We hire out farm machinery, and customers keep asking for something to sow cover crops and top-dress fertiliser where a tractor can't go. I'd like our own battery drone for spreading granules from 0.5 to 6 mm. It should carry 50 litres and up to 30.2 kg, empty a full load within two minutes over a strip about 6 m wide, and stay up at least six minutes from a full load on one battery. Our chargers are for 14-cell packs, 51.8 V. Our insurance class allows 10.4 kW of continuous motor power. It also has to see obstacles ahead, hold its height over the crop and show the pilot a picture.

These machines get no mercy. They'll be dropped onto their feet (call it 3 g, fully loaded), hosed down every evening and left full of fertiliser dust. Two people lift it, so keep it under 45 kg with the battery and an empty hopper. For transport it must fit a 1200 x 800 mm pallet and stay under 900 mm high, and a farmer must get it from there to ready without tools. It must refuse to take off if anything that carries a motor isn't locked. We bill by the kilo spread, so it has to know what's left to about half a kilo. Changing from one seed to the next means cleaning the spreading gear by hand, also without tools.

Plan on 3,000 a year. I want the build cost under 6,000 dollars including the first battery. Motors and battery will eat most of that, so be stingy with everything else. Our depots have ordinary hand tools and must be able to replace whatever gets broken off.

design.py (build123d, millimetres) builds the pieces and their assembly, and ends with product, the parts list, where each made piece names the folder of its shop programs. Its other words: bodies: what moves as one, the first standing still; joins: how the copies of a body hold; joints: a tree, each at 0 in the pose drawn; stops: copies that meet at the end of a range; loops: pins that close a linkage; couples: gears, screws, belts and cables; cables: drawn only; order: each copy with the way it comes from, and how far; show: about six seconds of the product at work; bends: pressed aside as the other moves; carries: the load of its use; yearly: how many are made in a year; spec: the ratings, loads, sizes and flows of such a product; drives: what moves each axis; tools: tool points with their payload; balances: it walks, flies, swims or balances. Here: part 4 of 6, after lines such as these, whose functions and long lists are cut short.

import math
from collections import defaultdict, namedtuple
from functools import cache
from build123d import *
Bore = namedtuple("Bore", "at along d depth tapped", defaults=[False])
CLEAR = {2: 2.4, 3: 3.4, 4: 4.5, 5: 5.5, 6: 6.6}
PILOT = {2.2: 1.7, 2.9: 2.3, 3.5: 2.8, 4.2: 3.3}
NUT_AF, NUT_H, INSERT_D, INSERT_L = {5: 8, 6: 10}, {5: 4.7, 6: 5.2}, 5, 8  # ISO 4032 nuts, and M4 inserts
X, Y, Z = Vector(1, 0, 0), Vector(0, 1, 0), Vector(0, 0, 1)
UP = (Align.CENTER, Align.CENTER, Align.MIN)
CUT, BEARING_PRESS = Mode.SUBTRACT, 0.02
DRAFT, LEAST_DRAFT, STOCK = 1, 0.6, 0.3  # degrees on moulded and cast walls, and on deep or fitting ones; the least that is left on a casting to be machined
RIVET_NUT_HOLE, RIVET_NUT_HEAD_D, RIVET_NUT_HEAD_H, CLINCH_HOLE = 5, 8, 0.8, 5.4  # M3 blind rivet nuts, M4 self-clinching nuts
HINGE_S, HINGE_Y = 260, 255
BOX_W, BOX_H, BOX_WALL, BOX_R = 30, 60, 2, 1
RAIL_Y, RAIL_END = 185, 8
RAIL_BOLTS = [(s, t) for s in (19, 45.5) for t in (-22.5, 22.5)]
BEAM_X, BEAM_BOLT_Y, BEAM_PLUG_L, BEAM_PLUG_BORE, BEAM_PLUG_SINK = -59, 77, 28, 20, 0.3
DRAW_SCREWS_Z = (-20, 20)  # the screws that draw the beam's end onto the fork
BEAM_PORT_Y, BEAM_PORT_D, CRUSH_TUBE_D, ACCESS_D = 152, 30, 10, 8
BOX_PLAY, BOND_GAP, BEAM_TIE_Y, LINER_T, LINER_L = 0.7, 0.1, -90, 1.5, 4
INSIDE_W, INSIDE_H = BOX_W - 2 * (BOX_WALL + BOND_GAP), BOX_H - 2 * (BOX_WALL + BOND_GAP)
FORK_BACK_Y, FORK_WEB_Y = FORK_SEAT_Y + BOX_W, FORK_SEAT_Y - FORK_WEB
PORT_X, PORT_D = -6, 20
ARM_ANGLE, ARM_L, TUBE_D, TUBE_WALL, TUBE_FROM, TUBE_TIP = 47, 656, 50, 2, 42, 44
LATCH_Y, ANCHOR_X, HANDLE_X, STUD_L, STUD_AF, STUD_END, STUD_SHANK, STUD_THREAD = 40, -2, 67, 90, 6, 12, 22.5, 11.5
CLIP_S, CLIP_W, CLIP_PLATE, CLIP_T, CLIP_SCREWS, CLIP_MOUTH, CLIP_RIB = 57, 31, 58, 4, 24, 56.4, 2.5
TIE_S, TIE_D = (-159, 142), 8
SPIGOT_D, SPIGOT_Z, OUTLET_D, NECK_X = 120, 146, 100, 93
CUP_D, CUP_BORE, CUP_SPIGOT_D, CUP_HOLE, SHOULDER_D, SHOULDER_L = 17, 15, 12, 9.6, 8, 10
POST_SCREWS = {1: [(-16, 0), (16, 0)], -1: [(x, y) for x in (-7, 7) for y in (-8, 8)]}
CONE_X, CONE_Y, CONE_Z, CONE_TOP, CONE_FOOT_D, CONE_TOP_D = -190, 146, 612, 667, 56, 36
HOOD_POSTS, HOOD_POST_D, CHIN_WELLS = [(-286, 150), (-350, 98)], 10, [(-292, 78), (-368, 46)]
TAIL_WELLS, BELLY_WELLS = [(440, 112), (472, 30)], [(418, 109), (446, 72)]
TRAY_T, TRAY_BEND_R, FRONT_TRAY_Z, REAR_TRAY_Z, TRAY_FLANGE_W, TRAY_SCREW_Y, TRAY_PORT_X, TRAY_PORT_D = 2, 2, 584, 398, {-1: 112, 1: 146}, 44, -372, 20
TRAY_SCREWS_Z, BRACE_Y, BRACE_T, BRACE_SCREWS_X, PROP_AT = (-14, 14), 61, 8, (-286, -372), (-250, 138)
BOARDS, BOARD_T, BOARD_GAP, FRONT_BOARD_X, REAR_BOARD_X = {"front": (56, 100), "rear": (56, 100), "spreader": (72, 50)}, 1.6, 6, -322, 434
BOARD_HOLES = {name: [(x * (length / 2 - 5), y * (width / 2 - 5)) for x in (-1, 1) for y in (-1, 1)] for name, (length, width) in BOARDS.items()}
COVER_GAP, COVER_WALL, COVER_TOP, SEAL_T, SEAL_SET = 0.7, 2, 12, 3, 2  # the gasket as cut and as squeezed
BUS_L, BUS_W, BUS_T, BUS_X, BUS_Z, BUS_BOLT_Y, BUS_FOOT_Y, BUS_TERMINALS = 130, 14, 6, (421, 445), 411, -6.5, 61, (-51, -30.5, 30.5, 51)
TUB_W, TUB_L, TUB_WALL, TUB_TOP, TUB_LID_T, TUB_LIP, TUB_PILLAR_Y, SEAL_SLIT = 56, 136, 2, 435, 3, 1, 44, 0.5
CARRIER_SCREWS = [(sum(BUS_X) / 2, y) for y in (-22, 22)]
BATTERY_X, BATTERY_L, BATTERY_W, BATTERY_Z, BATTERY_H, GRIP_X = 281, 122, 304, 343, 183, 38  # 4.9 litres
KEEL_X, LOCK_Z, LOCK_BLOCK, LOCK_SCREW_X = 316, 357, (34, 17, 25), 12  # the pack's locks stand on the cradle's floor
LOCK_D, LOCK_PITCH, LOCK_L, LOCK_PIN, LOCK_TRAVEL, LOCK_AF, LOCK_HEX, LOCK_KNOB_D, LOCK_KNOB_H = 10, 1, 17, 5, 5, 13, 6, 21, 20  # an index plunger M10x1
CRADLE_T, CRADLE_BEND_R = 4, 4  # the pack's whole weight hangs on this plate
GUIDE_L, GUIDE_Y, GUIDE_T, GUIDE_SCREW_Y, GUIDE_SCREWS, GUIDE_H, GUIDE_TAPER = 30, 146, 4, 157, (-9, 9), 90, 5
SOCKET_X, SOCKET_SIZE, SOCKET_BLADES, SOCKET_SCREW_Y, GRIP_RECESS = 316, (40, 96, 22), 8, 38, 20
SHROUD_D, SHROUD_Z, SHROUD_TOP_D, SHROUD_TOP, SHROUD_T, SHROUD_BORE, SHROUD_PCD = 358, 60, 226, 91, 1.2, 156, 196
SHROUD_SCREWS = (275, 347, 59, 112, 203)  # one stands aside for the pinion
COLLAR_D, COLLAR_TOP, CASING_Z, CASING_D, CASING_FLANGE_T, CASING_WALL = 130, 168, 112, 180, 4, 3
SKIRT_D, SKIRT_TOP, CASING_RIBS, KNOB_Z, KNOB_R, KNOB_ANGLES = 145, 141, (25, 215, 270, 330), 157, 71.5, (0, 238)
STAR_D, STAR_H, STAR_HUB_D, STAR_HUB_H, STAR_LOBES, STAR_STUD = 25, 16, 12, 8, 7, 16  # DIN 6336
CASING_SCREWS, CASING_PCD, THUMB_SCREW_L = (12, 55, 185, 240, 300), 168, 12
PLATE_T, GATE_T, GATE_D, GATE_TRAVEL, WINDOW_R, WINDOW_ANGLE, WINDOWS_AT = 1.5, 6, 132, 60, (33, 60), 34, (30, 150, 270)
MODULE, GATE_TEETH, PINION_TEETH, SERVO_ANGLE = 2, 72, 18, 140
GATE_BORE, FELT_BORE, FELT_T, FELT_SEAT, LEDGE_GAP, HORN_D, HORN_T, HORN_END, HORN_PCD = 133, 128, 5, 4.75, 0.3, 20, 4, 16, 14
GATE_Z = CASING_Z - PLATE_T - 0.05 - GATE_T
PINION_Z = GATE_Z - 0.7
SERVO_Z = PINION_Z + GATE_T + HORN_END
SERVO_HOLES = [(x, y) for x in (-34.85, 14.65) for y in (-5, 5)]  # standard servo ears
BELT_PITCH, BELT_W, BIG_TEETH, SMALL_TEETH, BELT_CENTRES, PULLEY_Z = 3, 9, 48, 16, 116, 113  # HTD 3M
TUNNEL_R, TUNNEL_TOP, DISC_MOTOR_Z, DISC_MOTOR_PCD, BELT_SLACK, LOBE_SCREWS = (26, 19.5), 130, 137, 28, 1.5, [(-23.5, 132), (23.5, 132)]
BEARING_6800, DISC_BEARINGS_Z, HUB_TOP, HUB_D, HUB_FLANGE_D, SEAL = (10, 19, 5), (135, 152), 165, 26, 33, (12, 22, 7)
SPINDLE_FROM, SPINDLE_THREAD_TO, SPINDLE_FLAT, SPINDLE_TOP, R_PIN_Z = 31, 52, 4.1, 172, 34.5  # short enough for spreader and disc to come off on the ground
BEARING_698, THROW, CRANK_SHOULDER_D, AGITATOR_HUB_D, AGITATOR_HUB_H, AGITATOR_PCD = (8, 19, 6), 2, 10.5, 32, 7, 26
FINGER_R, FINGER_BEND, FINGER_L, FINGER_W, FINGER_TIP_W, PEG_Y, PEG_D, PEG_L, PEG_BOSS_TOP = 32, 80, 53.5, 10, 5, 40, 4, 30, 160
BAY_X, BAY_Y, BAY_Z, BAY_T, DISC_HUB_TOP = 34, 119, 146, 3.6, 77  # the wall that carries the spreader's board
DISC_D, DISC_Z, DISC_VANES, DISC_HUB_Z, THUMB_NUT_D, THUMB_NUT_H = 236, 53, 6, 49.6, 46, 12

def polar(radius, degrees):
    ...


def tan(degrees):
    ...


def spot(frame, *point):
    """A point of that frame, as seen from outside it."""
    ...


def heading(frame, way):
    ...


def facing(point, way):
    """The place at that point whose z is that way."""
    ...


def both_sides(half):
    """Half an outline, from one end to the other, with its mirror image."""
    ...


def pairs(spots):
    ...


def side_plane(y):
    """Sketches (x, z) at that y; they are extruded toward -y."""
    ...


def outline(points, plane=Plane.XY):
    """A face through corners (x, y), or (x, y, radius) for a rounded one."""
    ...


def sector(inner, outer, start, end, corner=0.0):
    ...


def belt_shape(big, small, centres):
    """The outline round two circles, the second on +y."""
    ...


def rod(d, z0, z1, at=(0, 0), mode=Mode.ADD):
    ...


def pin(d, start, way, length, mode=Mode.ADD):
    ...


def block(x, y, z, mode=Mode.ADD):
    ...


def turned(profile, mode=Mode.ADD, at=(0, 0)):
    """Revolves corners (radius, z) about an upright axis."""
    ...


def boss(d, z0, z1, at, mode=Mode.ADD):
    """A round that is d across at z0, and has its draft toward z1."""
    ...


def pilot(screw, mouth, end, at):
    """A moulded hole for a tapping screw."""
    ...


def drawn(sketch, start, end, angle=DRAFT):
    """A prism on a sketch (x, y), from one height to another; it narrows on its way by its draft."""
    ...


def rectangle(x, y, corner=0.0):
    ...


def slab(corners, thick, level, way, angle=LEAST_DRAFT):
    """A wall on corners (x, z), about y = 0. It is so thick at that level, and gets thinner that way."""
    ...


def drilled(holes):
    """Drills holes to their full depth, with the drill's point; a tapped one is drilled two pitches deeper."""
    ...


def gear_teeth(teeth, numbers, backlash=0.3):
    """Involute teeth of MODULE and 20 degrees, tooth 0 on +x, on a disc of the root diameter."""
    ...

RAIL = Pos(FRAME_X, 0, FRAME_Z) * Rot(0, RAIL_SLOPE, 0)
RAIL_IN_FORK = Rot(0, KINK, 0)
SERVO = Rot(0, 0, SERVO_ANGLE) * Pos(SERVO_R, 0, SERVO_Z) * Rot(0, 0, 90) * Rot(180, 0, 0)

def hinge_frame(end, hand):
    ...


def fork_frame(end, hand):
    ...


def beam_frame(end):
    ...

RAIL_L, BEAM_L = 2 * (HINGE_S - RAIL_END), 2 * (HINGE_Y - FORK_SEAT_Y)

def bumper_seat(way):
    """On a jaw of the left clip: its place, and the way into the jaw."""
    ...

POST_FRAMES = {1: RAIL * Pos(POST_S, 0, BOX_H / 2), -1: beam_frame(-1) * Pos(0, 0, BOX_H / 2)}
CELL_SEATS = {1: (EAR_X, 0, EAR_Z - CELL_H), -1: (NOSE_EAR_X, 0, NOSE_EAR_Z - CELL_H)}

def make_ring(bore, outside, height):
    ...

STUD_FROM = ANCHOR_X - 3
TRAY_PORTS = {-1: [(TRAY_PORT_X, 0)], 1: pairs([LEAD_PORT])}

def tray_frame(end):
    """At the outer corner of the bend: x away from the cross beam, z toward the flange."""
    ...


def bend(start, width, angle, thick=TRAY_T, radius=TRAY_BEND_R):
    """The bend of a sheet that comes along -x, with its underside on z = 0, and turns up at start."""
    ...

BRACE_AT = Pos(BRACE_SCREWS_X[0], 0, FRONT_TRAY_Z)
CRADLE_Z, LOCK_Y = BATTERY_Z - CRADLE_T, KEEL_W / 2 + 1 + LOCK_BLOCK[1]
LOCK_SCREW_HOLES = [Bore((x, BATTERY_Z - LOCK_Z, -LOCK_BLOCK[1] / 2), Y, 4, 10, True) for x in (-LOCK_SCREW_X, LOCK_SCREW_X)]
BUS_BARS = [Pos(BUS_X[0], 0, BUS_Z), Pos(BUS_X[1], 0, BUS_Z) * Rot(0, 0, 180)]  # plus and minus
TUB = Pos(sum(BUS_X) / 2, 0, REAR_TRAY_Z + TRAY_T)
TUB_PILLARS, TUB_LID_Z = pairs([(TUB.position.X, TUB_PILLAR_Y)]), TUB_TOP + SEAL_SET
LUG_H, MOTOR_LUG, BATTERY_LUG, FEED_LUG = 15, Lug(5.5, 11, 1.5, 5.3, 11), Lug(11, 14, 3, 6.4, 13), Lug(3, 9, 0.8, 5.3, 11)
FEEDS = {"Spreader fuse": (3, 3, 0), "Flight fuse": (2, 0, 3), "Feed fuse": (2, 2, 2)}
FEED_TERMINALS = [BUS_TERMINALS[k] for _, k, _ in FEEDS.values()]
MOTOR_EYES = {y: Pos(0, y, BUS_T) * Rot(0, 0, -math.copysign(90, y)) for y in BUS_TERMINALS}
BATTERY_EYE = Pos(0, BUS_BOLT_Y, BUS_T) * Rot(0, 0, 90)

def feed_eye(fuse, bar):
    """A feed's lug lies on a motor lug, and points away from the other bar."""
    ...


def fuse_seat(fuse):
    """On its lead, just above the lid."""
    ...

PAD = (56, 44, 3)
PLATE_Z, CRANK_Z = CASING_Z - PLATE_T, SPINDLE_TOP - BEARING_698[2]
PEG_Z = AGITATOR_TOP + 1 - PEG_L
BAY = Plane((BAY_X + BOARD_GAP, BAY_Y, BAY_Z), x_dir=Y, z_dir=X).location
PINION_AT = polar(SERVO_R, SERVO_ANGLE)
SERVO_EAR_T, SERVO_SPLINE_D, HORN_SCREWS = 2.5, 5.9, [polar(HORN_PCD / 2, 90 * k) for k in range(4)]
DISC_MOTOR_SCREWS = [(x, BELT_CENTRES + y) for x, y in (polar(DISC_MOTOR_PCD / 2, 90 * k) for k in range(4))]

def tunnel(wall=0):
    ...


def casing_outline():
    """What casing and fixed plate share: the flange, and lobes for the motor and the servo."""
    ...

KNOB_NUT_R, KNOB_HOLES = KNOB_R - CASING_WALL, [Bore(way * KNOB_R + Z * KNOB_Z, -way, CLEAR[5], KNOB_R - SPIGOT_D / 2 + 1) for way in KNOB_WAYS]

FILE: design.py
CASING_FLOOR, BAY_TOP = CASING_Z + CASING_FLANGE_T, BAY_Z + BOARDS["spreader"][1] / 2 + COVER_GAP + COVER_WALL + 1.5


def casing_bore(z):
    """The radius of the one bore, which takes the hopper's spigot in its collar."""
    return SPIGOT_D / 2 + 0.15 + (z - SPIGOT_Z) * tan(LEAST_DRAFT)


def casing_room(wall=0.0):
    """What the core hollows from below, or with a wall, the outside of that: the belt's tunnel with its pitched roof, the cone under the hub and the motor's well."""
    drop, hub = CASING_WALL - wall, HUB_FLANGE_D / 2
    eaves, ridge, half = TUNNEL_TOP - drop, SPIGOT_Z - 1.2 * drop, TUNNEL_R[0] - 5 + wall
    with BuildPart() as room:
        extrude(outline([(-half, eaves - 2), (half, eaves - 2), (half - 0.1, eaves), (0, ridge), (0.1 - half, eaves)], side_plane(SPIGOT_D)), SPIGOT_D)
        boss(SPIGOT_D - 3 + 2 * wall, CASING_Z, SPIGOT_Z + 1, (0, 0), Mode.INTERSECT)
        add(drawn(tunnel(wall), CASING_Z, eaves))
        turned([(0, eaves - 1), (TUNNEL_R[0] - 1 + wall, eaves - 1), (TUNNEL_R[0] - 1.1 + wall, eaves + 1), (hub - drop, eaves + 12), (0, eaves + 12)])
        boss(2 * (TUNNEL_R[1] - 0.6 + wall), eaves - 1, DISC_MOTOR_Z - drop, (0, BELT_CENTRES))
    return room.part


@cache
def casing_moulding():
    """Its mould opens along the axis; a slide forms the face for the board."""
    lean, skirt, collar, hub = tan(LEAST_DRAFT), SKIRT_D / 2, COLLAR_D / 2, HUB_FLANGE_D / 2
    radial = lambda turn, corners, thick: Rot(0, 0, turn) * slab(corners, thick, CASING_Z, 1)
    with BuildPart() as casing:
        add(drawn(casing_outline(), CASING_Z, CASING_FLOOR))
        turned([(0, CASING_Z), (skirt, CASING_Z), (skirt - 0.5, SKIRT_TOP, 1.5), (collar, SPIGOT_Z), (collar - 0.3, COLLAR_TOP), (0, COLLAR_TOP)])
        add([radial(turn, [(skirt - 2, CASING_Z), (86, CASING_Z), (86, CASING_FLOOR), (skirt - 2, SKIRT_TOP - 1)], CASING_WALL) for turn in CASING_RIBS])
        for turn in KNOB_ANGLES:  # a box for each knob's nut
            add(Rot(0, 0, turn) * drawn(rectangle((collar - 3, KNOB_R + (KNOB_Z - SKIRT_TOP) * lean - 0.03), (-7.2, 7.2), 1), SKIRT_TOP - 2, KNOB_Z + 7, LEAST_DRAFT))
        turned([(0, CASING_Z), (casing_bore(CASING_Z), CASING_Z), (casing_bore(COLLAR_TOP - 1), COLLAR_TOP - 1), (casing_bore(COLLAR_TOP) + 1, COLLAR_TOP), (0, COLLAR_TOP)], CUT)
        inner, outer = SPIGOT_D / 2 + CASING_WALL, skirt - CASING_WALL
        # the hub hangs on the belt's tunnel and two ribs, between the windows; the hopper's spigot stands on these three
        add(casing_room(CASING_WALL))
        add([radial(turn, [(20, CASING_Z), (inner - 1, CASING_Z), (inner - 1, SPIGOT_Z), (OUTLET_D / 2 - 2, SPIGOT_Z), (20, 138)], 4) for turn in (210, 330)])
        boss(9, TUNNEL_TOP, PEG_BOSS_TOP, (0, PEG_Y))
        for at in SERVO_HOLES:
            boss(7.4, CASING_Z, SERVO_Z - SERVO_EAR_T, tuple(spot(SERVO, *at, 0))[:2])
        for at in LOBE_SCREWS:
            boss(8, CASING_Z, CASING_Z + 12, at)
        # the wall for the board, ribbed to the motor's well
        half, high = BOARDS["spreader"][0] / 2 + COVER_GAP + COVER_WALL + 1.5, BAY_TOP - CASING_Z
        with BuildPart():
            extrude(outline([(BAY_X - BAY_T, CASING_Z), (BAY_X, CASING_Z), (BAY_X, BAY_TOP), (BAY_X - BAY_T + high * lean, BAY_TOP)], side_plane(BAY_Y + half + 1)), 2 * half + 2)
            add(drawn(rectangle((0, 2 * BAY_X), (BAY_Y - half - high * lean, BAY_Y + half + high * lean)), CASING_Z, BAY_TOP, LEAST_DRAFT), mode=Mode.INTERSECT)
        add(Pos(0, BELT_CENTRES, 0) * radial(0, [(TUNNEL_R[1], CASING_Z), (BAY_X - 1, CASING_Z), (BAY_X - 1, DISC_MOTOR_Z - 1), (TUNNEL_R[1], DISC_MOTOR_Z - 1)], CASING_WALL))
        for at in BOARD_HOLES["spreader"]:
            with Locations(BAY * Pos(*at, -BOARD_GAP)):
                Cone(3.6, 3.6 - BOARD_GAP * tan(DRAFT), BOARD_GAP, align=UP)
            pin(PILOT[2.9], spot(BAY, *at, 0), -X, BOARD_GAP + 1.6, CUT)
        add(casing_room(), mode=CUT)
        turned([(inner, CASING_Z), (outer, CASING_Z), (outer - 0.5, SKIRT_TOP - 2, 1), (inner + 0.4, SPIGOT_Z - 3.5, 1)], CUT)  # the skirt is a twin wall
        for turn in KNOB_ANGLES:
            add(Rot(0, 0, turn) * drawn(rectangle((inner + 0.6, outer - 0.8), (-4.2, 4.2), 1), SKIRT_TOP - 5, KNOB_Z - 7.5), mode=CUT)
            add(Rot(0, 0, turn) * drawn(rectangle((KNOB_NUT_R - NUT_H[5] - 0.2, KNOB_NUT_R - 0.05), (-4.1, 4.1)), KNOB_Z - 4.7, COLLAR_TOP, -LEAST_DRAFT), mode=CUT)
        boss(2 * hub + 0.6, TUNNEL_TOP + 10, HUB_TOP - 3, (0, 0))
        turned([(0, HUB_FOOT), (HUB_D / 2 + 0.05, HUB_FOOT), (HUB_D / 2 + 0.05 + (HUB_TOP - HUB_FOOT) * lean, HUB_TOP), (0, HUB_TOP)], CUT)
        add(SERVO * drawn(rectangle((-30.7, 10.5), (-10.4, 10.4)), SERVO_EAR_T, SERVO_Z - CASING_Z), mode=CUT)
        rod(PEG_D + BOND_GAP, PEG_Z, PEG_BOSS_TOP, (0, PEG_Y), CUT)
        for at in SERVO_HOLES:
            pilot(3.5, SERVO_Z - SERVO_EAR_T, CASING_Z + 2.5, tuple(spot(SERVO, *at, 0))[:2])
        for at in LOBE_SCREWS:
            pilot(3.5, CASING_Z, CASING_Z + 10, at)
        for turn in CASING_SCREWS:
            rod(CLEAR[4], CASING_Z, CASING_FLOOR, polar(CASING_PCD / 2, turn), CUT)
        with BuildSketch(Plane.XY.offset(DISC_MOTOR_Z - CASING_WALL)):  # the motor slides in these to tighten the belt
            for at, d in (((0, BELT_CENTRES), 20.5), *[(at, CLEAR[3]) for at in DISC_MOTOR_SCREWS]):
                with Locations(at):
                    SlotCenterToCenter(2 * BELT_SLACK, d, rotation=90)
        extrude(amount=CASING_WALL, mode=CUT)
    return casing.part


@cache
def make_spreader_casing():
    with BuildPart() as casing:
        add(casing_moulding())
        drilled(KNOB_HOLES)
    return casing.part


DISC_SEAT_R, HUB_FOOT = (BEARING_6800[1] - BEARING_PRESS / 2) / 2, DISC_BEARINGS_Z[0] - 1
HUB_OUTSIDE = [(HUB_D / 2 - 0.5, HUB_FOOT), (HUB_D / 2, HUB_FOOT + 0.5), (HUB_D / 2, HUB_TOP - 3), (HUB_FLANGE_D / 2, HUB_TOP - 3), (HUB_FLANGE_D / 2, HUB_TOP - 2), (HUB_FLANGE_D / 2 - 2, HUB_TOP)]
HUB_TOP_SEATS = [(SEAL[1] / 2 + 0.5, HUB_TOP), (SEAL[1] / 2, HUB_TOP - 0.5), (SEAL[1] / 2, HUB_TOP - SEAL[2]), (DISC_SEAT_R + 0.4, HUB_TOP - SEAL[2]), (DISC_SEAT_R, HUB_TOP - SEAL[2] - 0.4),
                 (DISC_SEAT_R, DISC_BEARINGS_Z[1]), (DISC_SEAT_R - 1.2, DISC_BEARINGS_Z[1])]
HUB_LOW_SEAT = [(DISC_SEAT_R + 0.5, HUB_FOOT), (DISC_SEAT_R, HUB_FOOT + 0.5), (DISC_SEAT_R, DISC_BEARINGS_Z[0] + BEARING_6800[2]), (DISC_SEAT_R - 1.2, DISC_BEARINGS_Z[0] + BEARING_6800[2])]


@cache
def make_bearing_housing():
    with BuildPart() as housing:
        turned(HUB_OUTSIDE + HUB_TOP_SEATS + HUB_LOW_SEAT[::-1])
    return housing.part


def windows(turn=0):
    with BuildSketch() as sketch:
        for middle in WINDOWS_AT:
            add(sector(*WINDOW_R, middle + turn - WINDOW_ANGLE / 2, middle + turn + WINDOW_ANGLE / 2, 3))
    return sketch.sketch


@cache
def make_fixed_plate():
    with BuildPart() as plate:
        with BuildSketch():
            add(casing_outline())
            add(windows() - tunnel(3), mode=CUT)
            Circle(9.5, mode=CUT)
            with Locations(PINION_AT):
                Circle(HORN_D / 2 + 1, mode=CUT)
            with Locations(*[polar(CASING_PCD / 2, turn) for turn in CASING_SCREWS]):
                Circle(CLEAR[4] / 2, mode=CUT)
            with Locations(*LOBE_SCREWS):
                Circle(2, mode=CUT)
        extrude(amount=PLATE_T)
    return plate.part

@cache
def make_gate():
    with BuildPart() as gate:
        with BuildSketch():
            Circle(GATE_D / 2)
            add(Rot(0, 0, SERVO_ANGLE) * gear_teeth(GATE_TEETH, range(-GATE_TRAVEL * GATE_TEETH // 360 - 1, 2)))
            add(windows(-GATE_TRAVEL), mode=CUT)
            Circle(10, mode=CUT)
        extrude(amount=GATE_T)
    return gate.part


PINION_HOLES = [Bore(heading(SERVO, at) + Z * GATE_T, -Z, 3.2, GATE_T) for at in HORN_SCREWS]


@cache
def make_gate_pinion():
    with BuildPart() as pinion:
        extrude(Rot(0, 0, SERVO_ANGLE + 180 + 180 / PINION_TEETH) * gear_teeth(PINION_TEETH, range(PINION_TEETH)), GATE_T)
        drilled(PINION_HOLES)
    return pinion.part


@cache
def make_gate_felt():
    """As cut from soft felt (SAE F-26). Squeezed by 0.25 it lifts the gate to the fixed plate with under 45 N, and keeps dust from the teeth."""
    return make_ring(FELT_BORE, GATE_BORE, FELT_T)


FELT_Z, TEETH_SECTOR = GATE_Z - FELT_SEAT, (SERVO_ANGLE - GATE_TRAVEL - 8, SERVO_ANGLE + GATE_TRAVEL + 8)


@cache
def gate_seats():
    """What is hollowed from above: the bore, the seat of the felt, and the recesses for teeth and pinion."""
    r, bore, ledge, lean = WINDOW_R[1] + 1, GATE_BORE / 2, FELT_BORE / 2 - 0.2, tan(DRAFT)
    top = GATE_Z - LEDGE_GAP
    with BuildPart() as seats:
        turned([(0, PLATE_Z), (bore + (PLATE_Z - FELT_Z) * lean, PLATE_Z), (bore, FELT_Z), (ledge, FELT_Z), (ledge - 0.1, top), (r + 0.15, top), (r, FELT_Z - CASING_WALL), (0, FELT_Z - CASING_WALL)])
        add(drawn(sector(ledge + 1, 75.6, *TEETH_SECTOR), PLATE_Z, PINION_Z))
        boss(41.7, PLATE_Z, PINION_Z - 0.8, PINION_AT)
        rod(HORN_PCD + 8, PINION_Z - 2.5, PLATE_Z, PINION_AT)
    return seats.part


@cache
def make_gate_housing():
    """Carries the gate by its rim, on the felt, with a ledge just under it; the ends of the recess for the teeth are its stops. It is cored from below."""
    r, outside, flange, wall = WINDOW_R[1] - 2, CASING_D / 2 + 2, SHROUD_PCD / 2 + 5, CASING_WALL
    low, ceiling, ring = FELT_Z - wall, PLATE_Z - wall, GATE_BORE / 2 + wall
    with BuildPart() as hollow:
        turned([(0, SHROUD_TOP), (outside - wall + 0.3, SHROUD_TOP), (outside - wall, ceiling), (ring + 0.2, ceiling), (ring, low), (0, low)])
        boss(41, SHROUD_TOP, PINION_Z - 2.5 - wall, PINION_AT)
        add(drawn(sector(ring - 2, 75.6 + wall, TEETH_SECTOR[0] - 2.5, TEETH_SECTOR[1] + 2.5), PLATE_Z, PINION_Z - wall), mode=CUT)
        boss(47.6, PLATE_Z, PINION_Z - 2 - wall, PINION_AT, CUT)
        for turn in CASING_SCREWS:
            boss(12, PLATE_Z, PLATE_Z - 14, polar(CASING_PCD / 2, turn), CUT)
    with BuildPart() as housing:
        turned([(r, PLATE_Z), (outside, PLATE_Z, 2), (outside + 0.3, SHROUD_TOP + 2.5), (flange, SHROUD_TOP + 2.5), (flange, SHROUD_TOP), (r, SHROUD_TOP)])
        boss(47, SHROUD_TOP, PLATE_Z, PINION_AT)
        add([hollow.part, gate_seats()], mode=CUT)
        for turn in CASING_SCREWS:
            rod(INSERT_D, PLATE_Z - INSERT_L, PLATE_Z, polar(CASING_PCD / 2, turn), CUT)
            boss(INSERT_D - 0.2, PLATE_Z - INSERT_L, PLATE_Z - 12, polar(CASING_PCD / 2, turn), CUT)
        for turn in SHROUD_SCREWS:
            rod(CLEAR[3], SHROUD_TOP, SHROUD_TOP + 3, polar(SHROUD_PCD / 2, turn), CUT)
    return housing.part


SHROUD_HOLES = [Bore((*polar(SHROUD_PCD / 2, turn), SHROUD_TOP), -Z, CLEAR[3], SHROUD_T + 1) for turn in SHROUD_SCREWS]
SHROUD_SLOPE, SHROUD_BEND_R = math.degrees(math.atan2(SHROUD_TOP - SHROUD_Z, (SHROUD_D - SHROUD_TOP_D) / 2)), 30


@cache
def make_shroud():
    down = polar(SHROUD_T, 270 - SHROUD_SLOPE)
    with BuildPart() as shroud:
        turned([(SHROUD_BORE / 2, SHROUD_TOP), (SHROUD_TOP_D / 2, SHROUD_TOP, SHROUD_BEND_R + SHROUD_T), (SHROUD_D / 2, SHROUD_Z), (SHROUD_D / 2 + down[0], SHROUD_Z + down[1]),
                (SHROUD_TOP_D / 2 - SHROUD_T * tan(SHROUD_SLOPE / 2), SHROUD_TOP - SHROUD_T, SHROUD_BEND_R), (SHROUD_BORE / 2, SHROUD_TOP - SHROUD_T)])
        drilled(SHROUD_HOLES)
    return shroud.part


SPINDLE_R, SPINDLE_SEAT_R = (BEARING_6800[0] - 0.04) / 2, (BEARING_6800[0] + BEARING_PRESS / 2) / 2
SPINDLE_COLLAR_Z = DISC_BEARINGS_Z[1] + BEARING_6800[2]
SPINDLE = [(3.2, SPINDLE_FROM), (4, SPINDLE_FROM + 0.8), (4, SPINDLE_THREAD_TO), (SPINDLE_R - 0.5, SPINDLE_THREAD_TO), (SPINDLE_R, SPINDLE_THREAD_TO + 0.5), (SPINDLE_R, DISC_BEARINGS_Z[0] - 1),
           (SPINDLE_SEAT_R, DISC_BEARINGS_Z[0]), (SPINDLE_SEAT_R, SPINDLE_COLLAR_Z), (6, SPINDLE_COLLAR_Z), (6, SPINDLE_TOP)]
CRANK_R = (BEARING_698[0] - 0.03) / 2
CRANK = [(CRANK_R - 0.4, SPINDLE_TOP), (CRANK_R, SPINDLE_TOP - 0.4), (CRANK_R, CRANK_Z), (CRANK_SHOULDER_D / 2, CRANK_Z), (CRANK_SHOULDER_D / 2, CRANK_Z - 0.5), (7 + THROW, CRANK_Z - 0.5)]
SPINDLE_HOLES = [Bore((0, -4, R_PIN_Z), Y, 1.8, 8)]
SPINDLE_FLAT_TO = DISC_BEARINGS_Z[0] - 2


@cache
def make_spindle():
    """Its top is a crank pin for the agitator."""
    with BuildPart() as spindle:
        turned([(0, SPINDLE_FROM), *SPINDLE, (0, SPINDLE_TOP)])
        turned([*CRANK, (CRANK[-1][0], SPINDLE_TOP)], CUT, (0, THROW))
        for way in (-1, 1):
            block((way * SPINDLE_FLAT, way * 10), (-10, 10), (SPINDLE_THREAD_TO, SPINDLE_FLAT_TO), CUT)
        drilled(SPINDLE_HOLES)
    return spindle.part


AGITATOR_SEAT_R = (BEARING_698[1] - BEARING_PRESS / 2) / 2
AGITATOR_BORE = [(AGITATOR_SEAT_R + 0.4, 0), (AGITATOR_SEAT_R, 0.4), (AGITATOR_SEAT_R, BEARING_698[2]), (AGITATOR_SEAT_R - 1.2, BEARING_698[2]), (AGITATOR_SEAT_R - 1.2, AGITATOR_HUB_H)]
AGITATOR_HOLES = [Bore((*polar(AGITATOR_PCD / 2, turn), AGITATOR_HUB_H), -Z, 3, AGITATOR_HUB_H + 1, True) for turn in WINDOWS_AT]


@cache
def make_agitator_hub():
    with BuildPart() as hub:
        turned([*AGITATOR_BORE, (AGITATOR_HUB_D / 2, AGITATOR_HUB_H), (AGITATOR_HUB_D / 2, 0)])
        drilled(AGITATOR_HOLES)
    return hub.part


def agitator_plan():
    """Top face down: three arms for the fingers, and one with a slot for the peg."""
    with BuildSketch() as plan:
        Circle(AGITATOR_HUB_D / 2 + 1)
        for turn in WINDOWS_AT:
            Rectangle(FINGER_R, FINGER_W, -turn, align=(Align.MIN, Align.CENTER))
        SlotCenterPoint((0, -(PEG_Y + THROW) / 2), (0, -PEG_Y - THROW), PEG_D + 7)
        fillet([v for v in plan.vertices() if abs(Vector(v).length - AGITATOR_HUB_D / 2 - 1) < 0.01 and abs(v.Y) > 1], 4)
        SlotCenterPoint((0, -PEG_Y), (0, -PEG_Y - THROW - 0.5), PEG_D + 0.4, mode=CUT)
        with Locations(*[polar(AGITATOR_PCD / 2, -turn) for turn in WINDOWS_AT]):
            Circle(CLEAR[3] / 2, mode=CUT)
    return plan.sketch


def agitator_finger():
    """Flat: x from the end of the bend."""
    return outline(both_sides([(0, FINGER_W / 2), (FINGER_L, FINGER_TIP_W / 2, 2)]))


@cache
def make_agitator():
    """The crank shakes it, and the peg keeps it from turning: each finger hangs through the hopper's outlet and circles 7 above one window, 4 to 9 across, with the disc's speed.
    It breaks arches in both throats without grinding the seed, and takes about 0.1 N m."""
    x, z = polar(1, 180 - FINGER_BEND)
    up, setback = Vector(x, 0, z), (TRAY_BEND_R + TRAY_T) * tan(FINGER_BEND / 2)
    with BuildPart() as finger:
        add(bend(-FINGER_R, FINGER_W, FINGER_BEND))
        extrude(Plane(up * setback - X * (FINGER_R + setback), x_dir=up, z_dir=Y.cross(up)) * agitator_finger(), TRAY_T)
    with BuildPart() as agitator:
        extrude(agitator_plan(), TRAY_T)
        add([Rot(0, 0, 180 - turn) * finger.part for turn in WINDOWS_AT])
    return agitator.part


def flatted_bore(z0, z1, play):
    with BuildSketch(Plane.XY.offset(z0)) as bore:
        Circle(SPINDLE_R + play)
        Rectangle(2 * (SPINDLE_FLAT + play), 20, mode=Mode.INTERSECT)
    extrude(bore.sketch, z1 - z0, mode=CUT)


@cache
def make_disc():
    """Its face falls a little toward the edge, 4 under the shroud's rim, so that the granules fly out below that. Its cone is cored from below."""
    r, hub = DISC_D / 2, 7.8
    with BuildPart() as disc:
        turned([(0, DISC_HUB_Z), (hub, DISC_HUB_Z), (hub + 0.05, DISC_Z), (r, DISC_Z), (r, DISC_Z + 2), (36, DISC_Z + 3, 20), (hub + 0.1, DISC_Z + 16, 2), (hub - 0.1, DISC_HUB_TOP), (0, DISC_HUB_TOP)])
        vane = slab([(22, DISC_Z + 1), (r - 2, DISC_Z + 1), (r - 2.2, DISC_Z + 10, 3), (22.3, DISC_Z + 18)], 3, DISC_Z, 1, DRAFT)
        add([Rot(0, 0, 360 * k / DISC_VANES) * vane for k in range(DISC_VANES)])
        turned([(hub + 0.05, DISC_Z), (35.5, DISC_Z), (hub + 0.25, DISC_Z + 13, 0.8)], CUT)
        flatted_bore(DISC_HUB_Z, DISC_HUB_TOP, 0.2)
    return disc.part


def pitch_radius(teeth):
    return teeth * BELT_PITCH / (2 * math.pi)


PULLEY_FLANGE, PULLEY_FACE, PULLEY_HUB, GROOVE_DEPTH = 1.2, 10.3, 7, 1.28
PULLEY_TOP = PULLEY_Z + PULLEY_FACE + 2 * PULLEY_FLANGE


def pulley(teeth, z, flanged):
    r, low, high = pitch_radius(teeth) - 0.38, z + PULLEY_FLANGE, z + PULLEY_FLANGE + PULLEY_FACE
    rim = r + 1.74 if flanged else r - GROOVE_DEPTH - 0.2
    turned([(0, z), (rim, z), (rim, low), (r, low), (r, high), (rim, high), (rim, high + PULLEY_FLANGE), (0, high + PULLEY_FLANGE)])
    with BuildSketch(Plane.XY.offset(low)) as grooves:
        with PolarLocations(r, teeth):
            add(outline(both_sides([(0.3, 1), (-GROOVE_DEPTH, 0.92, 0.88)])))
    extrude(grooves.sketch, PULLEY_FACE, mode=CUT)


@cache
def make_big_pulley():
    with BuildPart() as wheel:
        pulley(BIG_TEETH, PULLEY_Z, False)
        turned([(0, PULLEY_Z), (12, PULLEY_Z), (12, SPINDLE_FLAT_TO - 1), (6.3, SPINDLE_FLAT_TO - 1), (6.3, DISC_BEARINGS_Z[0]), (0, DISC_BEARINGS_Z[0])])
        flatted_bore(PULLEY_Z, SPINDLE_FLAT_TO, 0.02)
        rod(BEARING_6800[0] + 0.04, SPINDLE_FLAT_TO - 1, DISC_BEARINGS_Z[0], mode=CUT)
    return wheel.part


@cache
def make_small_pulley():
    with BuildPart() as wheel:
        pulley(SMALL_TEETH, PULLEY_HUB, True)
        rod(12, 0, PULLEY_HUB)
        rod(5, 0, 3 * PULLEY_HUB, mode=CUT)
        for way in (X, Y):
            pin(3.06, (0, 0, PULLEY_HUB / 2), way, 6, CUT)
    return wheel.part


@cache
def make_belt():
    with BuildPart() as belt:
        for grow, mode in ((0.8, Mode.ADD), (-0.38, CUT)):
            extrude(Pos(0, 0, (PULLEY_Z + PULLEY_TOP - BELT_W) / 2) * belt_shape(pitch_radius(BIG_TEETH) + grow, pitch_radius(SMALL_TEETH) + grow, BELT_CENTRES), BELT_W, mode=mode)
    return belt.part


DISC_MOTOR_L = 62


@cache
def make_disc_motor():
    with BuildPart() as motor:
        turned([(2.55, -2), (10, -2), (10, 0), (21, 0), (21, DISC_MOTOR_L, 3), (0, DISC_MOTOR_L), (0, 20), (2.55, 20)])
        for x, y in DISC_MOTOR_SCREWS:
            rod(3, 0, 6, (x, y - BELT_CENTRES), CUT)
    return motor.part


@cache
def make_disc_motor_shaft():
    with BuildPart() as shaft:
        rod(5, PULLEY_Z, DISC_MOTOR_Z + 19)
        block((2, 3), (-3, 3), (PULLEY_Z, PULLEY_TOP + PULLEY_HUB), CUT)
    return shaft.part


@cache
def make_servo_case():
    with BuildPart() as case:
        block((-30.3, 10.1), (-10, 10), (-26.7, 10))
        with BuildSketch():
            with Locations((-10.1, 0)):
                RectangleRounded(54.5, 20, 1.6)
            with Locations(*SERVO_HOLES):
                Circle(2.2, mode=CUT)
        extrude(amount=SERVO_EAR_T)
        rod(13, 10, 11.6)
        rod(SERVO_SPLINE_D + 0.1, 8, 11.6, mode=CUT)
    return case.part


@cache
def make_servo_output():
    with BuildPart() as output:
        rod(SERVO_SPLINE_D, 8, HORN_END)
        rod(HORN_D, HORN_END - HORN_T, HORN_END)
        for at in HORN_SCREWS:
            rod(3, HORN_END - HORN_T, HORN_END, at, CUT)
    return output.part


@cache
def make_shaft_seal():
    with BuildPart() as seal:
        lip, r, high = SEAL[0] / 2, SEAL[1] / 2, SEAL[2]
        turned([(r, 0), (r, high), (lip, high), (lip, 3), (lip + 1.5, 3), (lip + 1.5, high - 2), (r - 1.5, high - 2), (r - 1.5, 0)])
    return seal.part


@cache
def make_thumb_nut():
    with BuildPart() as nut:
        rod(THUMB_NUT_D, 0, THUMB_NUT_H - 2)
        with PolarLocations(THUMB_NUT_D / 2 + 3, 12):
            Cylinder(4.5, THUMB_NUT_H, align=UP, mode=CUT)
        rod(18, 0, THUMB_NUT_H)
        rod(8, 0, THUMB_NUT_H, mode=CUT)
    return nut.part


@cache
def make_thumb_screw():
    """Its knurled head stands high, clear of the casing's flange."""
    with BuildPart() as screw:
        turned([(0, -THUMB_SCREW_L), (1.5, -THUMB_SCREW_L), (2, 0.5 - THUMB_SCREW_L), (2, 0), (4, 0), (4, 6), (8, 6), (8, 9.5), (0, 9.5)])
    return screw.part


@cache
def make_star_knob():
    with BuildPart() as knob:
        with BuildSketch(Plane.XY.offset(STAR_HUB_H)) as star:
            Circle(STAR_D / 2)
            with PolarLocations(0.56 * STAR_D, STAR_LOBES):
                Circle(0.15 * STAR_D, mode=CUT)
            fillet(star.vertices(), 1.5)
        extrude(amount=STAR_H - STAR_HUB_H)
        turned([(0, 0), (STAR_D, 0), (STAR_D, STAR_H - 7), (STAR_HUB_D / 2, STAR_H, 12), (0, STAR_H)], Mode.INTERSECT)
        turned([(0, -STAR_STUD), (2, -STAR_STUD), (2.5, 0.5 - STAR_STUD), (2.5, 0), (STAR_HUB_D / 2, 0), (STAR_HUB_D / 2, STAR_HUB_H), (0, STAR_HUB_H)])
    return knob.part


@cache
def make_r_pin():
    with BuildPart() as clip:
        with BuildLine() as path:
            FilletPolyline((0, 12), (0, -20), (-9, -20), (-9, -11), (-2, -6), (-6.2, 0), (-2.6, 6), (-6, 12), radius=2.2)
        with BuildSketch(Plane((0, 12, 0), z_dir=Y)):
            Circle(0.8)
        sweep(path=path.wire())
    return clip.part


# ---- Standard parts

HEADS = {"ISO4762": {2: (3.8, 2), 3: (5.5, 3), 4: (7, 4), 5: (8.5, 5), 6: (10, 6)}, "ISO7380": {3: (5.7, 1.65), 4: (7.6, 2.2), 5: (9.5, 2.75), 6: (10.5, 3.3)},
         "TAPPING": {2.2: (4.2, 1.8), 2.9: (5.5, 2.4), 3.5: (6.6, 2.9), 4.2: (8, 3.5)}}
LOCK_NUTS = {3: (5.5, 2.4, 4), 4: (7, 3.2, 5), 5: (8, 4.7, 6.2)}


@cache
def make_screw(standard, d, length):
    across, high = HEADS[standard][d]
    tip = (0.1 * d, 0.8 * d) if standard == "TAPPING" else (0.39 * d, 0.12 * d)
    crown = [(across / 2, 0.9 * high), (0.45 * across, high)] if standard == "ISO4762" else [(across / 2, 0.2 * high), (0.42 * across, 0.62 * high), (0.26 * across, high)]
    with BuildPart() as screw:
        turned([(0, -length), (tip[0], -length), (d / 2, tip[1] - length), (d / 2, 0), (across / 2, 0), *crown, (0, high)])
        with BuildSketch(Plane.XY.offset(0.45 * high)):
            RegularPolygon(0.4 * d if standard == "ISO4762" else 0.3 * d, 6, major_radius=False)
        extrude(amount=high, mode=CUT)
    return screw.part


@cache
def make_lock_nut(d):
    flats, body, high = LOCK_NUTS[d]
    with BuildPart() as nut:
        with BuildSketch():
            RegularPolygon(flats / 2, 6, major_radius=False)
        extrude(amount=body)
        rod(0.92 * flats, 0, high)
        rod(d, 0, high, mode=CUT)
    return nut.part


@cache
def make_nut(d):
    with BuildPart() as nut:
        with BuildSketch():
            RegularPolygon(NUT_AF[d] / 2, 6, major_radius=False)
            Circle(d / 2, mode=CUT)
        extrude(amount=NUT_H[d])
    return nut.part


@cache
def make_shoulder_screw():
    r, top = SHOULDER_D / 2, SHOULDER_L + 5.5
    with BuildPart() as screw:
        turned([(0, -11), (2.4, -11), (3, -10.4), (3, -2.6), (2.3, -2.6), (2.3, 0), (r, 0), (r, SHOULDER_L), (6.5, SHOULDER_L), (6.5, top - 0.5), (6, top), (0, top)])
        with BuildSketch(Plane.XY.offset(top)):
            RegularPolygon(2, 6, major_radius=False)
        extrude(amount=-3.3, mode=CUT)
    return screw.part


@cache
def make_wave_spring(bore, outside, sheet, height):
    wave = (height - sheet) / 2
    rims = [Edge.make_spline([(*polar(d / 2, turn), wave + polar(wave, 3 * turn)[0]) for turn in range(0, 360, 10)], periodic=True) for d in (bore, outside)]
    with BuildPart() as spring:
        extrude(Face.make_surface_from_curves(*rims), sheet, dir=Z)
    return spring.part


def make_bearing_ring(size, outer):
    bore, outside, width = size
    middle = bore + 0.32 * (outside - bore)
    return make_ring(middle + 0.1, outside, width) if outer else make_ring(bore, middle, width)


@cache
def make_set_screw():
    with BuildPart() as screw:
        turned([(0, -3), (1.15, -3), (1.5, -2.65), (1.5, 0), (0, 0)])
        with BuildSketch():
            RegularPolygon(0.75, 6, major_radius=False)
        extrude(amount=-1.2, mode=CUT)
    return screw.part


@cache
def make_rivet_nut():
    with BuildPart() as nut:
        turned([(1.85, RIVET_NUT_HEAD_H), (RIVET_NUT_HEAD_D / 2, RIVET_NUT_HEAD_H), (RIVET_NUT_HEAD_D / 2, 0), (RIVET_NUT_HOLE / 2, 0), (RIVET_NUT_HOLE / 2, -BOX_WALL), (2.45, -BOX_WALL), (2.45, -7.8), (2.05, -8.2),
                (1.5, -8.2), (1.5, -4.5), (1.85, -4.5)])
    return nut.part


@cache
def make_clinch_nut():
    with BuildPart() as nut:
        turned([(2, -0.9), (CLINCH_HOLE / 2, -0.9), (CLINCH_HOLE / 2, 0), (3.95, 0), (3.95, 2), (2, 2)])
    return nut.part


@cache
def make_o_ring():
    with BuildPart() as ring:
        Torus(22.2, 1)
    return ring.part


@cache
def make_insert():
    with BuildPart() as insert:
        turned([(2, 0), (INSERT_D / 2, 0), (INSERT_D / 2, -INSERT_L), (2, -INSERT_L)])
    return insert.part


# ---- Putting it together: each copy's place, body and joins, in the order of assembly
# Every screw and stud in tapped metal is set with thread locker, but for those that are turned by hand

places, bodies, joins, joints, stops, drives, cables, standard = defaultdict(list), defaultdict(list, frame=[]), [], [], [], [], [], {}
levels = [[]]
SCREW_NAMES = {"ISO4762": "Cap screw M", "ISO7380": "Button screw M", "TAPPING": "Tapping screw "}


def numbers(vector):
    return [round(v, 4) for v in vector]


def copy(piece, place, body="frame"):
    places[piece].append(place)
    bodies[body].append(f"{piece}-{len(places[piece])}")
    return bodies[body][-1]


def step(names, *moves):
    """moves: from its place outward."""
    way = {"path": [numbers(m) for m in moves]} if len(moves) > 1 else {"from": numbers(moves[0].normalized()), "travel": round(moves[0].length)} if moves else {}
    levels[-1].append({"put": list(names), **way})


def put(piece, place, *moves, body="frame", on=None, by=None):
    name = copy(piece, place, body)
    step([name], *moves)
    if by:
        joins.append([name, on, by])
    return name


def put_all(piece, spots, *moves, body="frame", on=None, by=None):
    names = [copy(piece, place, body) for place in spots]
    step(names, *moves)
    joins.extend([name, on, by] for name in names if by)
    return names


def screws(kind, d, length, frame, spots, way=Z, body="frame", room=8):
    """Screws whose heads bear at those spots of the frame and face that way."""
    name = f"{SCREW_NAMES[kind]}{d}x{length}"
    standard[name] = f"{kind} {'' if kind == 'TAPPING' else 'M'}{d}x{length}"
    return put_all(name, [frame * facing(at, way) for at in spots], heading(frame, way) * (length + room), body=body)


def nuts(d, frame, spots, way, body="frame", room=12):
    return put_all(f"Lock nut M{d}", [frame * facing(at, way) for at in spots], heading(frame, way) * room, body=body)


def begin():
    levels.append([])


def finish(group, *moves):
    """Ends what was built aside since begin(), and puts it in."""
    steps = levels.pop()
    levels[-1].append({"group": group, "steps": steps})
    step([f"@{group}"], *moves)


def hinge(name, on, frame, at=(0, 0, 0), axis=Z, **more):
    joints.append({"name": name, "type": "hinge", "on": on, "moves": name, "at": numbers(spot(frame, *at)), "axis": numbers(heading(frame, axis)), **more})


def bearing(size, frame, z, way, fixed, turning, seat, by="press"):
    rings = [copy(f"Bearing {size} outer", frame * Pos(0, 0, z), fixed), copy(f"Bearing {size} inner", frame * Pos(0, 0, z), turning)]
    step(rings, way)
    joins.extend([[rings[0], seat, by]] * bool(by))
    return rings[1]


HOME = Location()
ENDS, HANDS = {-1: "front", 1: "rear"}, {-1: "left", 1: "right"}
CORNERS = [(end, hand) for end in ENDS for hand in HANDS]
FOLD, LINK_SWING, HANDLE_SWING, BLADE_SWING, LID_SWING, LID_PRESS, CATCH_SWING = 180 - ARM_ANGLE, 18, 120, (-128, 154), 216.3, -0.1, 83
LEAD_LIFTS, forks, rails, clips, bumpers = (4.9, -4.9), {}, {}, {}, {}


def arm_frame(end, hand):
    return hinge_frame(end, hand) * Rot(0, 0, hand * (90 - end * (90 - ARM_ANGLE)))


def sleeve_frame(end, hand):
    return arm_frame(end, hand) * Rot(90 + 90 * end * hand, 0, 0)


def rivet_nuts(wall, frame, spots, way):
    put_all("Rivet nut", [frame * facing(at, way) for at in spots], heading(frame, way) * 12, on=wall, by="crimp")  # its neck folds to a collar behind the wall


def put_cable_clip(wall, frame):
    rivet_nuts(wall, frame, [(0, 0, 0)], -Z)
    put("Cable clip", frame, heading(frame, -Z) * 10)
    screws("ISO7380", 3, 12, frame, [(0, 0, -CLIP_T)], room=16, way=-Z)


def plug_run(end, hand, lift):
    """The straight length of an arm's lead on which its plug lies, in the open behind the fork's grommet."""
    return "frame", fork_frame(end, hand), [(x, -hand * y, -1.5 * end * lift) for x, y in ((-11, 70), (-29, 94))]


def plug_in_arm(end, hand):
    """Once the arm hangs on its pin: each pair is mated by hand inside the frame, and laid back behind the fork."""
    for pole, lift in zip(("plus", "minus"), LEAD_LIFTS):
        _, frame, (a, b) = plug_run(end, hand, lift)
        middle = frame * facing((Vector(a) + b) / 2, Vector(b) - a)
        begin()
        put("Arm socket", middle)
        put("Arm plug", middle, heading(middle, -Z) * 12)
        finish(f"{ENDS[end]} {HANDS[hand]} {pole} lead", heading(frame, -hand * Y) * 35)


def put_rail(hand, *moves):
    frame = RAIL * Pos(0, hand * RAIL_Y, 0)
    begin()
    rails[hand] = rail = put("Side rail", frame)
    for end in ENDS:
        put_all("Crush tube", [frame * facing((end * (HINGE_S - s), -INSIDE_W / 2, t), Y) for s, t in RAIL_BOLTS], heading(frame, end * X) * 50, on=rail, by="glue")
        put("Rail liner", frame * Plane((end * RAIL_L / 2, 0, 0), x_dir=Y, z_dir=end * X).location, heading(frame, end * X) * 10, on=rail, by="glue")
    finish(f"{HANDS[hand]} rail", *moves)


def put_beam(end):
    frame = beam_frame(end)
    begin()
    beam = put("Cross beam", frame * (Rot(180, 0, 0) if end > 0 else Rot(0, 0, 180)))
    for hand in HANDS:
        put("Beam plug", frame * Plane((0, hand * (BEAM_L / 2 - BEAM_PLUG_SINK), 0), x_dir=X, z_dir=-hand * Y).location, 35 * hand * Y, on=beam, by="glue")
    for way in (-1, 1):
        walls = [frame * facing((way * BOX_W / 2, hand * BEAM_PORT_Y, 0), way * X) for hand in HANDS]
        put_all("Beam grommet", walls, heading(frame, way * X) * 10, on=beam, by="snap")
    finish(f"{ENDS[end]} beam", 40 * Y)
    return beam


def bolt_rail(end, hand):
    """At the rear the nuts bear on the battery's cradle, at the front on washers."""
    frame, grip = fork_frame(end, hand) * RAIL_IN_FORK, FORK_BACK_Y + (CRADLE_T if end > 0 else 1)
    screws("ISO4762", 5, 50 if end > 0 else 45, frame, [(s, -hand * FORK_WEB_Y, t) for s, t in RAIL_BOLTS], hand * Y, room=40)
    if end < 0:
        put_all("Washer M5", [frame * facing((s, -hand * FORK_BACK_Y, t), -hand * Y) for s, t in RAIL_BOLTS], -15 * hand * Y)
    nuts(5, frame, [(s, -hand * grip, t) for s, t in RAIL_BOLTS], -hand * Y)


def lock_frame(hand):
    """On the outside of a lock's block, with z outward and y up."""
    return Plane((KEEL_X, hand * LOCK_Y, LOCK_Z), x_dir=-hand * X, z_dir=hand * Y).location

def build_frame():
    put_rail(-1)
    for end in ENDS:
        forks[end, -1] = put("Fork left", fork_frame(end, -1), -40 * Y)
    bolt_rail(-1, -1)
    beams = [put_beam(end) for end in ENDS]
    for end in ENDS:
        forks[end, 1] = put("Fork right", fork_frame(end, 1), 40 * Y)
    put_rail(1, -40 * Y)
    bolt_rail(-1, 1)
    begin()
    put("Battery cradle", HOME)
    put("Battery socket", Pos(SOCKET_X, 0, BATTERY_Z), 20 * Z)
    screws("ISO7380", 4, 12, HOME, [(SOCKET_X, y, CRADLE_Z) for y in (-SOCKET_SCREW_Y, SOCKET_SCREW_Y)], -Z)
    for hand, side in HANDS.items():
        put("Lock block", lock_frame(hand), 20 * Z)
        screws("ISO7380", 4, 12, lock_frame(hand), [Vector(hole.at) - CRADLE_T * Y for hole in LOCK_SCREW_HOLES], -Y)
        lock = [copy("Pack lock", lock_frame(hand)), copy("Pack lock pin", lock_frame(hand), f"{side} pack lock")]
        step(lock, 24 * hand * Y)
        hinge(f"{side} pack lock", "frame", lock_frame(hand), type="slide", range=[0, LOCK_TRAVEL], holds_by=lock)
    finish("battery bay", -140 * Z)
    for hand in HANDS:
        bolt_rail(1, hand)
    for turn in (0, 180):
        guide = Pos(KEEL_X, 0, BATTERY_Z) * Rot(0, 0, turn)
        put("Battery guide", guide, heading(guide, -Y) * 9, 130 * Z)
        screws("TAPPING", 4.2, 13, guide, [(x, GUIDE_SCREW_Y, -CRADLE_T) for x in GUIDE_SCREWS], -Z)
    for end, hand in CORNERS:
        frame, fork = fork_frame(end, hand), forks[end, hand]
        screws("ISO4762", 6, 16, frame, [(BEAM_X, -hand * FORK_WEB_Y, z) for z in DRAW_SCREWS_Z], hand * Y, room=50)
        screws("ISO4762", 5, 70, frame, [(BEAM_X, -hand * BEAM_BOLT_Y, BOX_H / 2)], room=20)
        put("Fork grommet", frame * facing((PORT_X, -hand * FORK_WEB_Y, 0), hand * Y), 80 * hand * Y, on=fork, by="snap")
        put("Lead guard", frame * Rot(90 + 90 * hand, 0, 0), heading(frame, X) * 6, 50 * hand * Y, on=fork, by="glue")
        root, link = sleeve_frame(end, hand), f"{ENDS[end]} {HANDS[hand]} link"
        put("Anchor pin", Plane(spot(root, ANCHOR_X, LATCH_Y, 0), x_dir=heading(root, X), z_dir=heading(frame, Z)).location, heading(frame, Z) * 60, body=link)
        put("Latch stud", root * facing((STUD_FROM, LATCH_Y, 0), X), heading(root, X) * 60, body=link)
        face = RAIL * Pos(end * CLIP_S, hand * (RAIL_Y + BOX_W / 2), 0) * Rot(0, 90 + 90 * end, 0)
        spots = [Vector(s * CLIP_SCREWS, 0, t * CLIP_SCREWS) for s in (-1, 1) for t in (-1, 1)]
        rivet_nuts(rails[hand], face, spots, hand * Y)
        clips[end, hand] = clip = put(f"Arm clip {HANDS[hand]}", face, 20 * hand * Y)
        screws("ISO7380", 3, 12, face, [at + hand * CLIP_T * Y for at in spots], hand * Y)
        bumpers[end, hand] = []
        for way in (-1, 1):
            jaw = face * facing(*[(x, -hand * y, z) for x, y, z in bumper_seat(way)])
            bumpers[end, hand].append(put("Bumper", jaw, heading(jaw, Z) * -5, 30 * hand * Y, on=clip, by="glue"))
    for s, turn in zip(TIE_S, (0, 90)):
        put_cable_clip(rails[-1], RAIL * Pos(s, -RAIL_Y, -BOX_H / 2) * Rot(0, 0, turn))
    put_cable_clip(beams[0], beam_frame(-1) * Pos(0, BEAM_TIE_Y, -BOX_H / 2))
    put_all("Wing rest", [Pos(0, hand * PROP_AT[1], 0) for hand in HANDS], 20 * Z, on=beams[0], by="glue")
    for end, y in ((-1, 0), (1, -RAIL_Y), (1, RAIL_Y)):
        frame = Pos(0, y, 0) * POST_FRAMES[end]
        put(f"{ENDS[end].title()} post", frame, heading(frame, Z) * 20)
        screws("ISO4762", 4, 10, frame, [(*at, -BOX_WALL) for at in POST_SCREWS[end]], -Z, room=BOX_H + 8)
        put("Load cell", Pos(0, y, 0) * Pos(CELL_SEATS[end]), 20 * Z)


BOARD_FRAMES = {"front": Pos(FRONT_BOARD_X, 0, FRONT_TRAY_Z - BOARD_GAP) * Rot(180, 0, 0), "rear": Pos(REAR_BOARD_X, 0, REAR_TRAY_Z - BOARD_GAP) * Rot(180, 0, 0), "spreader": BAY}
CONTROLLER_Z, CONTROLLER_SIZE, RECEIVER_AT, RECEIVER_SIZE = FRONT_TRAY_Z + TRAY_T + PAD[2], (70, 46, 22), (-330, -66), (60, 40, 16)


def fit_board(name, base, gasket, *screw):
    frame = BOARD_FRAMES[name]
    out = heading(frame, Z) * 25
    put(gasket, frame * Pos(0, 0, -BOARD_GAP), out, on=base, by="glue")
    put(f"{name.title()} board", frame, out)
    put(f"{name.title()} cover", frame, out)
    screws(*screw, frame, [(*at, COVER_TOP) for at in BOARD_HOLES[name]])


def build_bus():
    """Once arms and pack socket are in the frame. Any lead comes off again by the lid's two screws and one of its own."""
    put("Bus carrier", HOME, 70 * Z)
    screws("ISO7380", 4, 6, TUB, [(x - TUB.position.X, y, TUB_WALL) for x, y in CARRIER_SCREWS], room=35)
    for bar, frame in enumerate(BUS_BARS):
        put("Nut M6", frame * facing((0, BUS_BOLT_Y, 0), -Z), 40 * Z)
        put("Bus bar", frame, 40 * Z)
        screws("TAPPING", 2.9, 13, frame, [(0, y, BUS_T) for y in (-BUS_FOOT_Y, BUS_FOOT_Y)], room=20)
        for eye in MOTOR_EYES.values():
            put("Motor lug", frame * eye, 30 * Z)
        put("Battery lug", frame * BATTERY_EYE, 30 * Z)
        put_all("Feed lug", [frame * feed_eye(fuse, bar) for fuse in FEEDS], 30 * Z)
        screws("ISO7380", 5, 8, frame, [(0, y, BUS_T + MOTOR_LUG.palm + FEED_LUG.palm * (y in FEED_TERMINALS)) for y in BUS_TERMINALS], room=20)
        put("Spring washer M6", frame * Pos(0, BUS_BOLT_Y, BUS_T + BATTERY_LUG.palm), 20 * Z)
        screws("ISO4762", 6, 16, frame, [(0, BUS_BOLT_Y, BUS_T + BATTERY_LUG.palm + 1.6)], room=15)
    put("Bus seal", Pos(0, 0, TUB_LID_Z - SEAL_T), 10 * Z)
    put("Bus lid", Pos(0, 0, TUB_LID_Z), 10 * Z)
    screws("TAPPING", 2.9, 13, HOME, [(*at, TUB_LID_Z + TUB_LID_T) for at in TUB_PILLARS])
    for fuse in FEEDS:
        put(fuse, fuse_seat(fuse), 30 * Z)


def build_electrics(end):
    begin()
    name = ENDS[end]
    tray_name = put(f"{name.title()} tray", tray_frame(end))
    put_all("Standoff", [BOARD_FRAMES[name] * Pos(*at, -BOARD_GAP - TRAY_T) for at in BOARD_HOLES[name]], 15 * Z, on=tray_name, by="press")
    z, below = (REAR_TRAY_Z, BELLY_WELLS) if end > 0 else (FRONT_TRAY_Z, CHIN_WELLS)
    if end > 0:
        put_all("Clinch nut", [facing((*at, z), -Z) for at in pairs(TAIL_WELLS) + CARRIER_SCREWS], -6 * Z, on=tray_name, by="press")
    put_all("Clinch nut", [Pos(*at, z + TRAY_T) for at in pairs(below)], 6 * Z, on=tray_name, by="press")
    put_all("Tray grommet", [Pos(*at, z + TRAY_T) for at in TRAY_PORTS[end]], 10 * Z, on=tray_name, by="snap")
    fit_board(name, tray_name, "Cover gasket", "ISO7380", 3, 16)
    if end < 0:
        put_all("Tray brace", [Pos(0, hand * BRACE_Y, 0) * BRACE_AT for hand in HANDS], -20 * Z)
        screws("ISO7380", 4, 10, HOME, [(*at, z + TRAY_T) for at in pairs([(x, BRACE_Y) for x in BRACE_SCREWS_X])])
        pad = put("Damping pad", Pos(FRONT_BOARD_X, 0, FRONT_TRAY_Z + TRAY_T), 10 * Z, on=tray_name, by="glue")  # pad, controller and receiver stick by adhesive tape
        put("Flight controller", Pos(FRONT_BOARD_X, 0, CONTROLLER_Z), 10 * Z, on=pad, by="glue")
        put("Receiver", Pos(*RECEIVER_AT, FRONT_TRAY_Z + TRAY_T), 10 * Z, on=tray_name, by="glue")
        put_all("Antenna", [Pos(*at, FRONT_TRAY_Z + TRAY_T) for at in pairs([(CONE_X, CONE_Y)])], 10 * Z)
        screws("ISO7380", 5, 10, HOME, [(*at, FRONT_TRAY_Z) for at in pairs([(CONE_X, CONE_Y)])], -Z)
    finish(f"{name} electrics", end * 60 * X + 8 * Z * (end < 0))
    spots = lambda x, y: [(end * x, hand * y, z) for hand in HANDS for z in TRAY_SCREWS_Z]
    for y, length in ((TRAY_SCREW_Y, 10), (BRACE_Y, 12))[:1 if end > 0 else 2]:
        screws("ISO7380", 4, length, beam_frame(end), spots(BOX_W / 2 - BOX_WALL, y), -end * X, room=BOX_W + 6)
    put_all("Lock nut M4", [beam_frame(end) * facing(at, end * X) for at in spots(BOX_W / 2 + TRAY_T, TRAY_SCREW_Y)], *[heading(beam_frame(end), way) for way in (end * X * 6.3, 60 * Z)[:1 + (end > 0)]])
    if end < 0:
        screws("TAPPING", 4.2, 13, HOME, [(*at, z + TRAY_T) for at in pairs([PROP_AT])])
